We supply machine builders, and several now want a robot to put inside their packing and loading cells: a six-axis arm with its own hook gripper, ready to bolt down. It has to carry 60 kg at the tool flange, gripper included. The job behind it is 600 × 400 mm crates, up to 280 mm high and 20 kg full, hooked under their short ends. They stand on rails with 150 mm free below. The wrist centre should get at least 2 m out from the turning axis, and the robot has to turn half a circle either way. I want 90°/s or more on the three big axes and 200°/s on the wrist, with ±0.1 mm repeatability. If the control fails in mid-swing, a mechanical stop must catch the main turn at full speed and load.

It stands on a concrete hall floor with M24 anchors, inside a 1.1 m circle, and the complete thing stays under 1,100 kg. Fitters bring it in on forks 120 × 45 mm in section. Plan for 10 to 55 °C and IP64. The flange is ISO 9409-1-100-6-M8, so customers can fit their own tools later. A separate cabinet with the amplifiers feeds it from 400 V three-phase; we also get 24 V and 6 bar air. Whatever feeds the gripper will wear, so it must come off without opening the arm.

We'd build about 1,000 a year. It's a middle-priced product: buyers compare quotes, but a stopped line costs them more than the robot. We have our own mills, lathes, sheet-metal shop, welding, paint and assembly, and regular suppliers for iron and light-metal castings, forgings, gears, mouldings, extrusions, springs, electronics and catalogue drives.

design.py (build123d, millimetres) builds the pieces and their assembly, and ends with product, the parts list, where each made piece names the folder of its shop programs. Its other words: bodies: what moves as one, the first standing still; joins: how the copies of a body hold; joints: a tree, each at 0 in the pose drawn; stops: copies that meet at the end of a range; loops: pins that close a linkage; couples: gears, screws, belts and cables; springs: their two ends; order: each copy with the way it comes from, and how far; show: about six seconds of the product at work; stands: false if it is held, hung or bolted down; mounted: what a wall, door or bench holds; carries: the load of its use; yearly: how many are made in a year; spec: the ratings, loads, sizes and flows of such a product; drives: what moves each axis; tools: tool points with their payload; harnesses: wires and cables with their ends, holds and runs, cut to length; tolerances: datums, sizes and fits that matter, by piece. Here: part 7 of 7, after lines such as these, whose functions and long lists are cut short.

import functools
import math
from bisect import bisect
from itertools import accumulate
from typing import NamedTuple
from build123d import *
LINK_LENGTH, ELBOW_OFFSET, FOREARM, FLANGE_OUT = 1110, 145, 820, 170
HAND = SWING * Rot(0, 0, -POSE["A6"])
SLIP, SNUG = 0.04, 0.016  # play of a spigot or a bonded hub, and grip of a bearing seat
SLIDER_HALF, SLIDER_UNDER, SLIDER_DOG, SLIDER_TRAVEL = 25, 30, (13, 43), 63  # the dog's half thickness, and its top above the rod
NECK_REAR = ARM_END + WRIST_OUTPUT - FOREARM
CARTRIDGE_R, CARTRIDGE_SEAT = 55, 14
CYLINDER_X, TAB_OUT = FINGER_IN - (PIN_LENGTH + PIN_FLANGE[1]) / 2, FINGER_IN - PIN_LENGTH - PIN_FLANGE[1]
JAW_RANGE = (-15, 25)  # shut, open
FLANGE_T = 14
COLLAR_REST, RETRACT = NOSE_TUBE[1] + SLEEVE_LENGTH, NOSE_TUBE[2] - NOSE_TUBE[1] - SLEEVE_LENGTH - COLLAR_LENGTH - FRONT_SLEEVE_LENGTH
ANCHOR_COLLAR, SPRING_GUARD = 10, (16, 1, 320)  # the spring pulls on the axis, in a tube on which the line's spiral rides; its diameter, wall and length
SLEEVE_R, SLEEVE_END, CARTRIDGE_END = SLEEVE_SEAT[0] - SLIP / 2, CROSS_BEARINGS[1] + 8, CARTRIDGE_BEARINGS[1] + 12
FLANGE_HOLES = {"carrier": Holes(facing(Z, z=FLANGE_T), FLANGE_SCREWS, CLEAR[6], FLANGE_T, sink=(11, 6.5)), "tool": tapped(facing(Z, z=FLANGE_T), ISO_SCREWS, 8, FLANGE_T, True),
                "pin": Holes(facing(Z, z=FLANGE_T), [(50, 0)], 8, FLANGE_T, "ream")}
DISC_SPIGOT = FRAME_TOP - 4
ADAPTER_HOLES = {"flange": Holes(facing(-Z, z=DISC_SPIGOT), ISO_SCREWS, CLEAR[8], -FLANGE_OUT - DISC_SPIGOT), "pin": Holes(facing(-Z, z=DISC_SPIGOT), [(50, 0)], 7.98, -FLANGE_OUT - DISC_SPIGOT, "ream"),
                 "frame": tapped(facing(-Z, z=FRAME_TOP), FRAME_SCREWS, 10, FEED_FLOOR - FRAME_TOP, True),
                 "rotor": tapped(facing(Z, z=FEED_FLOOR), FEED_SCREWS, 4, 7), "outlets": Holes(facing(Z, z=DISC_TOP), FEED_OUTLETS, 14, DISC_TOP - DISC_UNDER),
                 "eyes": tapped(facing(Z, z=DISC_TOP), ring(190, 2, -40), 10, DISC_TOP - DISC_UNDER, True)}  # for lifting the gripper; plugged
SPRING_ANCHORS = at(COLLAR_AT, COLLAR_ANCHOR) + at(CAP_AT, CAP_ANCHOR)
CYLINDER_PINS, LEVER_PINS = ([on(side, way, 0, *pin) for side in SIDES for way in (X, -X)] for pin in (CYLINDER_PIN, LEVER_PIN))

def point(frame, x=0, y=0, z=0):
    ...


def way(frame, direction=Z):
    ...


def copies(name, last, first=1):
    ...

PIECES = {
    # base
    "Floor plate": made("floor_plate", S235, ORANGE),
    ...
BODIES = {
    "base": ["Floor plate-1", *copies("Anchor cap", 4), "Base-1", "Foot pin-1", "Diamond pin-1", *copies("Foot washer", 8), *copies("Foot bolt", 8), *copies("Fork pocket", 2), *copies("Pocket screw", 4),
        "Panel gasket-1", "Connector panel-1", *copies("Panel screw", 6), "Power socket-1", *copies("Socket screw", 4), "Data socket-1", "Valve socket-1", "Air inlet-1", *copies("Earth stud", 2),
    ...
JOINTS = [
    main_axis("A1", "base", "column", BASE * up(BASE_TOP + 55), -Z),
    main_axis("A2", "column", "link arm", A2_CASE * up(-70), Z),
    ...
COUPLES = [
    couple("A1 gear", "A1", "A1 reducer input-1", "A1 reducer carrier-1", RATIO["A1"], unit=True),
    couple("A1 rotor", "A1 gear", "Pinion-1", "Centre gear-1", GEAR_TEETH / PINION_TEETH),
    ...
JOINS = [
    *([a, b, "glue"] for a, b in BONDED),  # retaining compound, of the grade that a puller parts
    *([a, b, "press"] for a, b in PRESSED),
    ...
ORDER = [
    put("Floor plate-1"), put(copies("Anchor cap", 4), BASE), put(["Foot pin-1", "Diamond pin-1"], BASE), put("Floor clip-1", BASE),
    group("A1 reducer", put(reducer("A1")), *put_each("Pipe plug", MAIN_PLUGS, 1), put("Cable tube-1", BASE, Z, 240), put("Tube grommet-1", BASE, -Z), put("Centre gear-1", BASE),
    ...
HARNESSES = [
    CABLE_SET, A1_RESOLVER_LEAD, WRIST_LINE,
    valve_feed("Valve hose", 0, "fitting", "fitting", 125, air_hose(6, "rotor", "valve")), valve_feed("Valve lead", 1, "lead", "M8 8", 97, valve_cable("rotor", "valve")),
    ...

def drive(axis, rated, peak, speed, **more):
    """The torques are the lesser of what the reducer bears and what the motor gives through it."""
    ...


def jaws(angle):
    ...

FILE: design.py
product = {
    "name": "Six-axis industrial robot arm with hook gripper",
    "yearly": 1000,
    "pieces": PIECES,
    "bodies": BODIES,
    "joins": JOINS,
    "joints": JOINTS,
    "couples": COUPLES,
    "loops": [{"between": [f"rod {k + 1}", "left jaw" if k < 2 else "right jaw"], "at": point(pin, z=CYLINDER_X), "axis": way(pin)} for k, pin in enumerate(LEVER_PINS)],
    "springs": [{"copy": "Return spring-1", "from": ["arm", point(SPRING_ANCHORS[1], z=ANCHOR_COLLAR)], "to": ["hose collar", point(SPRING_ANCHORS[0], z=ANCHOR_COLLAR)]}],
    "stops": [{"joint": "hose retractor", "at": 0, "between": ["Hose collar-1", "Stop sleeve-1"]}, {"joint": "hose retractor", "at": RETRACT, "between": ["Hose collar-1", "Front sleeve-1"]},
              *({"joint": "A1 stop", "at": side * SLIDER_TRAVEL, "between": ["Stop slider-1", f"A1 buffer-{k}"]} for k, side in ((1, 1), (2, -1)))],
    "drives": [
        drive(1, 2000, 4900, 128), drive(2, 4400, 11000, 102), drive(3, 1600, 3900, 128),
        drive(4, 290, 700, 260), drive(5, 290, 700, 245, **{"with": "A4"}), drive(6, 150, 380, 322, **{"with": "A5"}),
        *({"joint": jaw, "by": [f"Cylinder barrel-{k}", f"Cylinder rod-{k}"], "rated": 56, "peak": 84, "speed": 90} for jaw, k in (("left jaw", 1), ("right jaw", 3))),  # two cylinders give this, and one is named
    ],
    "tools": [{"on": "Tool flange-1", "at": point(HAND, z=-FLANGE_OUT), "payload_kg": 60}],
    "carries": [{"on": copies("Finger", 4), "newtons": 200}],  # the gripper takes 40 kg of the flange's 60, and lifts 20
    "order": ORDER,
    "harnesses": HARNESSES,
    "show": [
        {"move": {"A2": 32, "A3": -22, "A5": -5, **jaws(JAW_RANGE[1])}, "seconds": 1},
        {"move": jaws(JAW_RANGE[0]), "seconds": 0.5},
        {"move": {"A1": -45, "A2": 8, "A3": -32, "A4": 20, "A5": 25, "A6": 45}, "seconds": 1.2},
        {"move": {"A1": -95, "A2": 45, "A3": -42, "A4": 0, "A5": 2, "A6": 90}, "seconds": 1.2},
        {"move": jaws(JAW_RANGE[1]), "seconds": 0.5},
        {"move": {"A1": -50, "A2": 8, "A3": -28, "A5": 22, "A6": 0}, "seconds": 1},
        {"move": {"A1": 0, "A2": 0, "A3": 0, "A5": 0, **jaws(0)}, "seconds": 1},
    ],
    "tolerances": {
        "together": [["Base", "Stop housing"]],
        "Wrist body": {"features": [{"at": [NECK_REAR + CARTRIDGE_SEAT / 2, CARTRIDGE_R, 0], "size": "H7"}]},
        "Bevel cartridge": {"features": [{"at": [CARTRIDGE_R - SLIP, 0, CARTRIDGE_END - 2], "size": "h7"}]},
        "Tool flange": {"features": [{"at": [*FLANGE_HOLES["pin"].points[0], FLANGE_T / 2], "size": "H7", "position": 0.03}]},
        "Adapter disc": {"features": [{"at": [*ADAPTER_HOLES["pin"].points[0], DISC_SPIGOT + 8], "position": 0.03}]},
    },
    "stands": False,
    "mounted": ["Floor plate-1"],  # by four M24 anchors of the hall
    # 665 kg of robot, 280 kg of floor plate and 40 kg of gripper
    "spec": {"grams": 985000, "volts": 400, "ip": 64, "celsius": [10, 55], "ambient": 55, "mates": [["Tool flange-1", "PCD 100"]]},
}
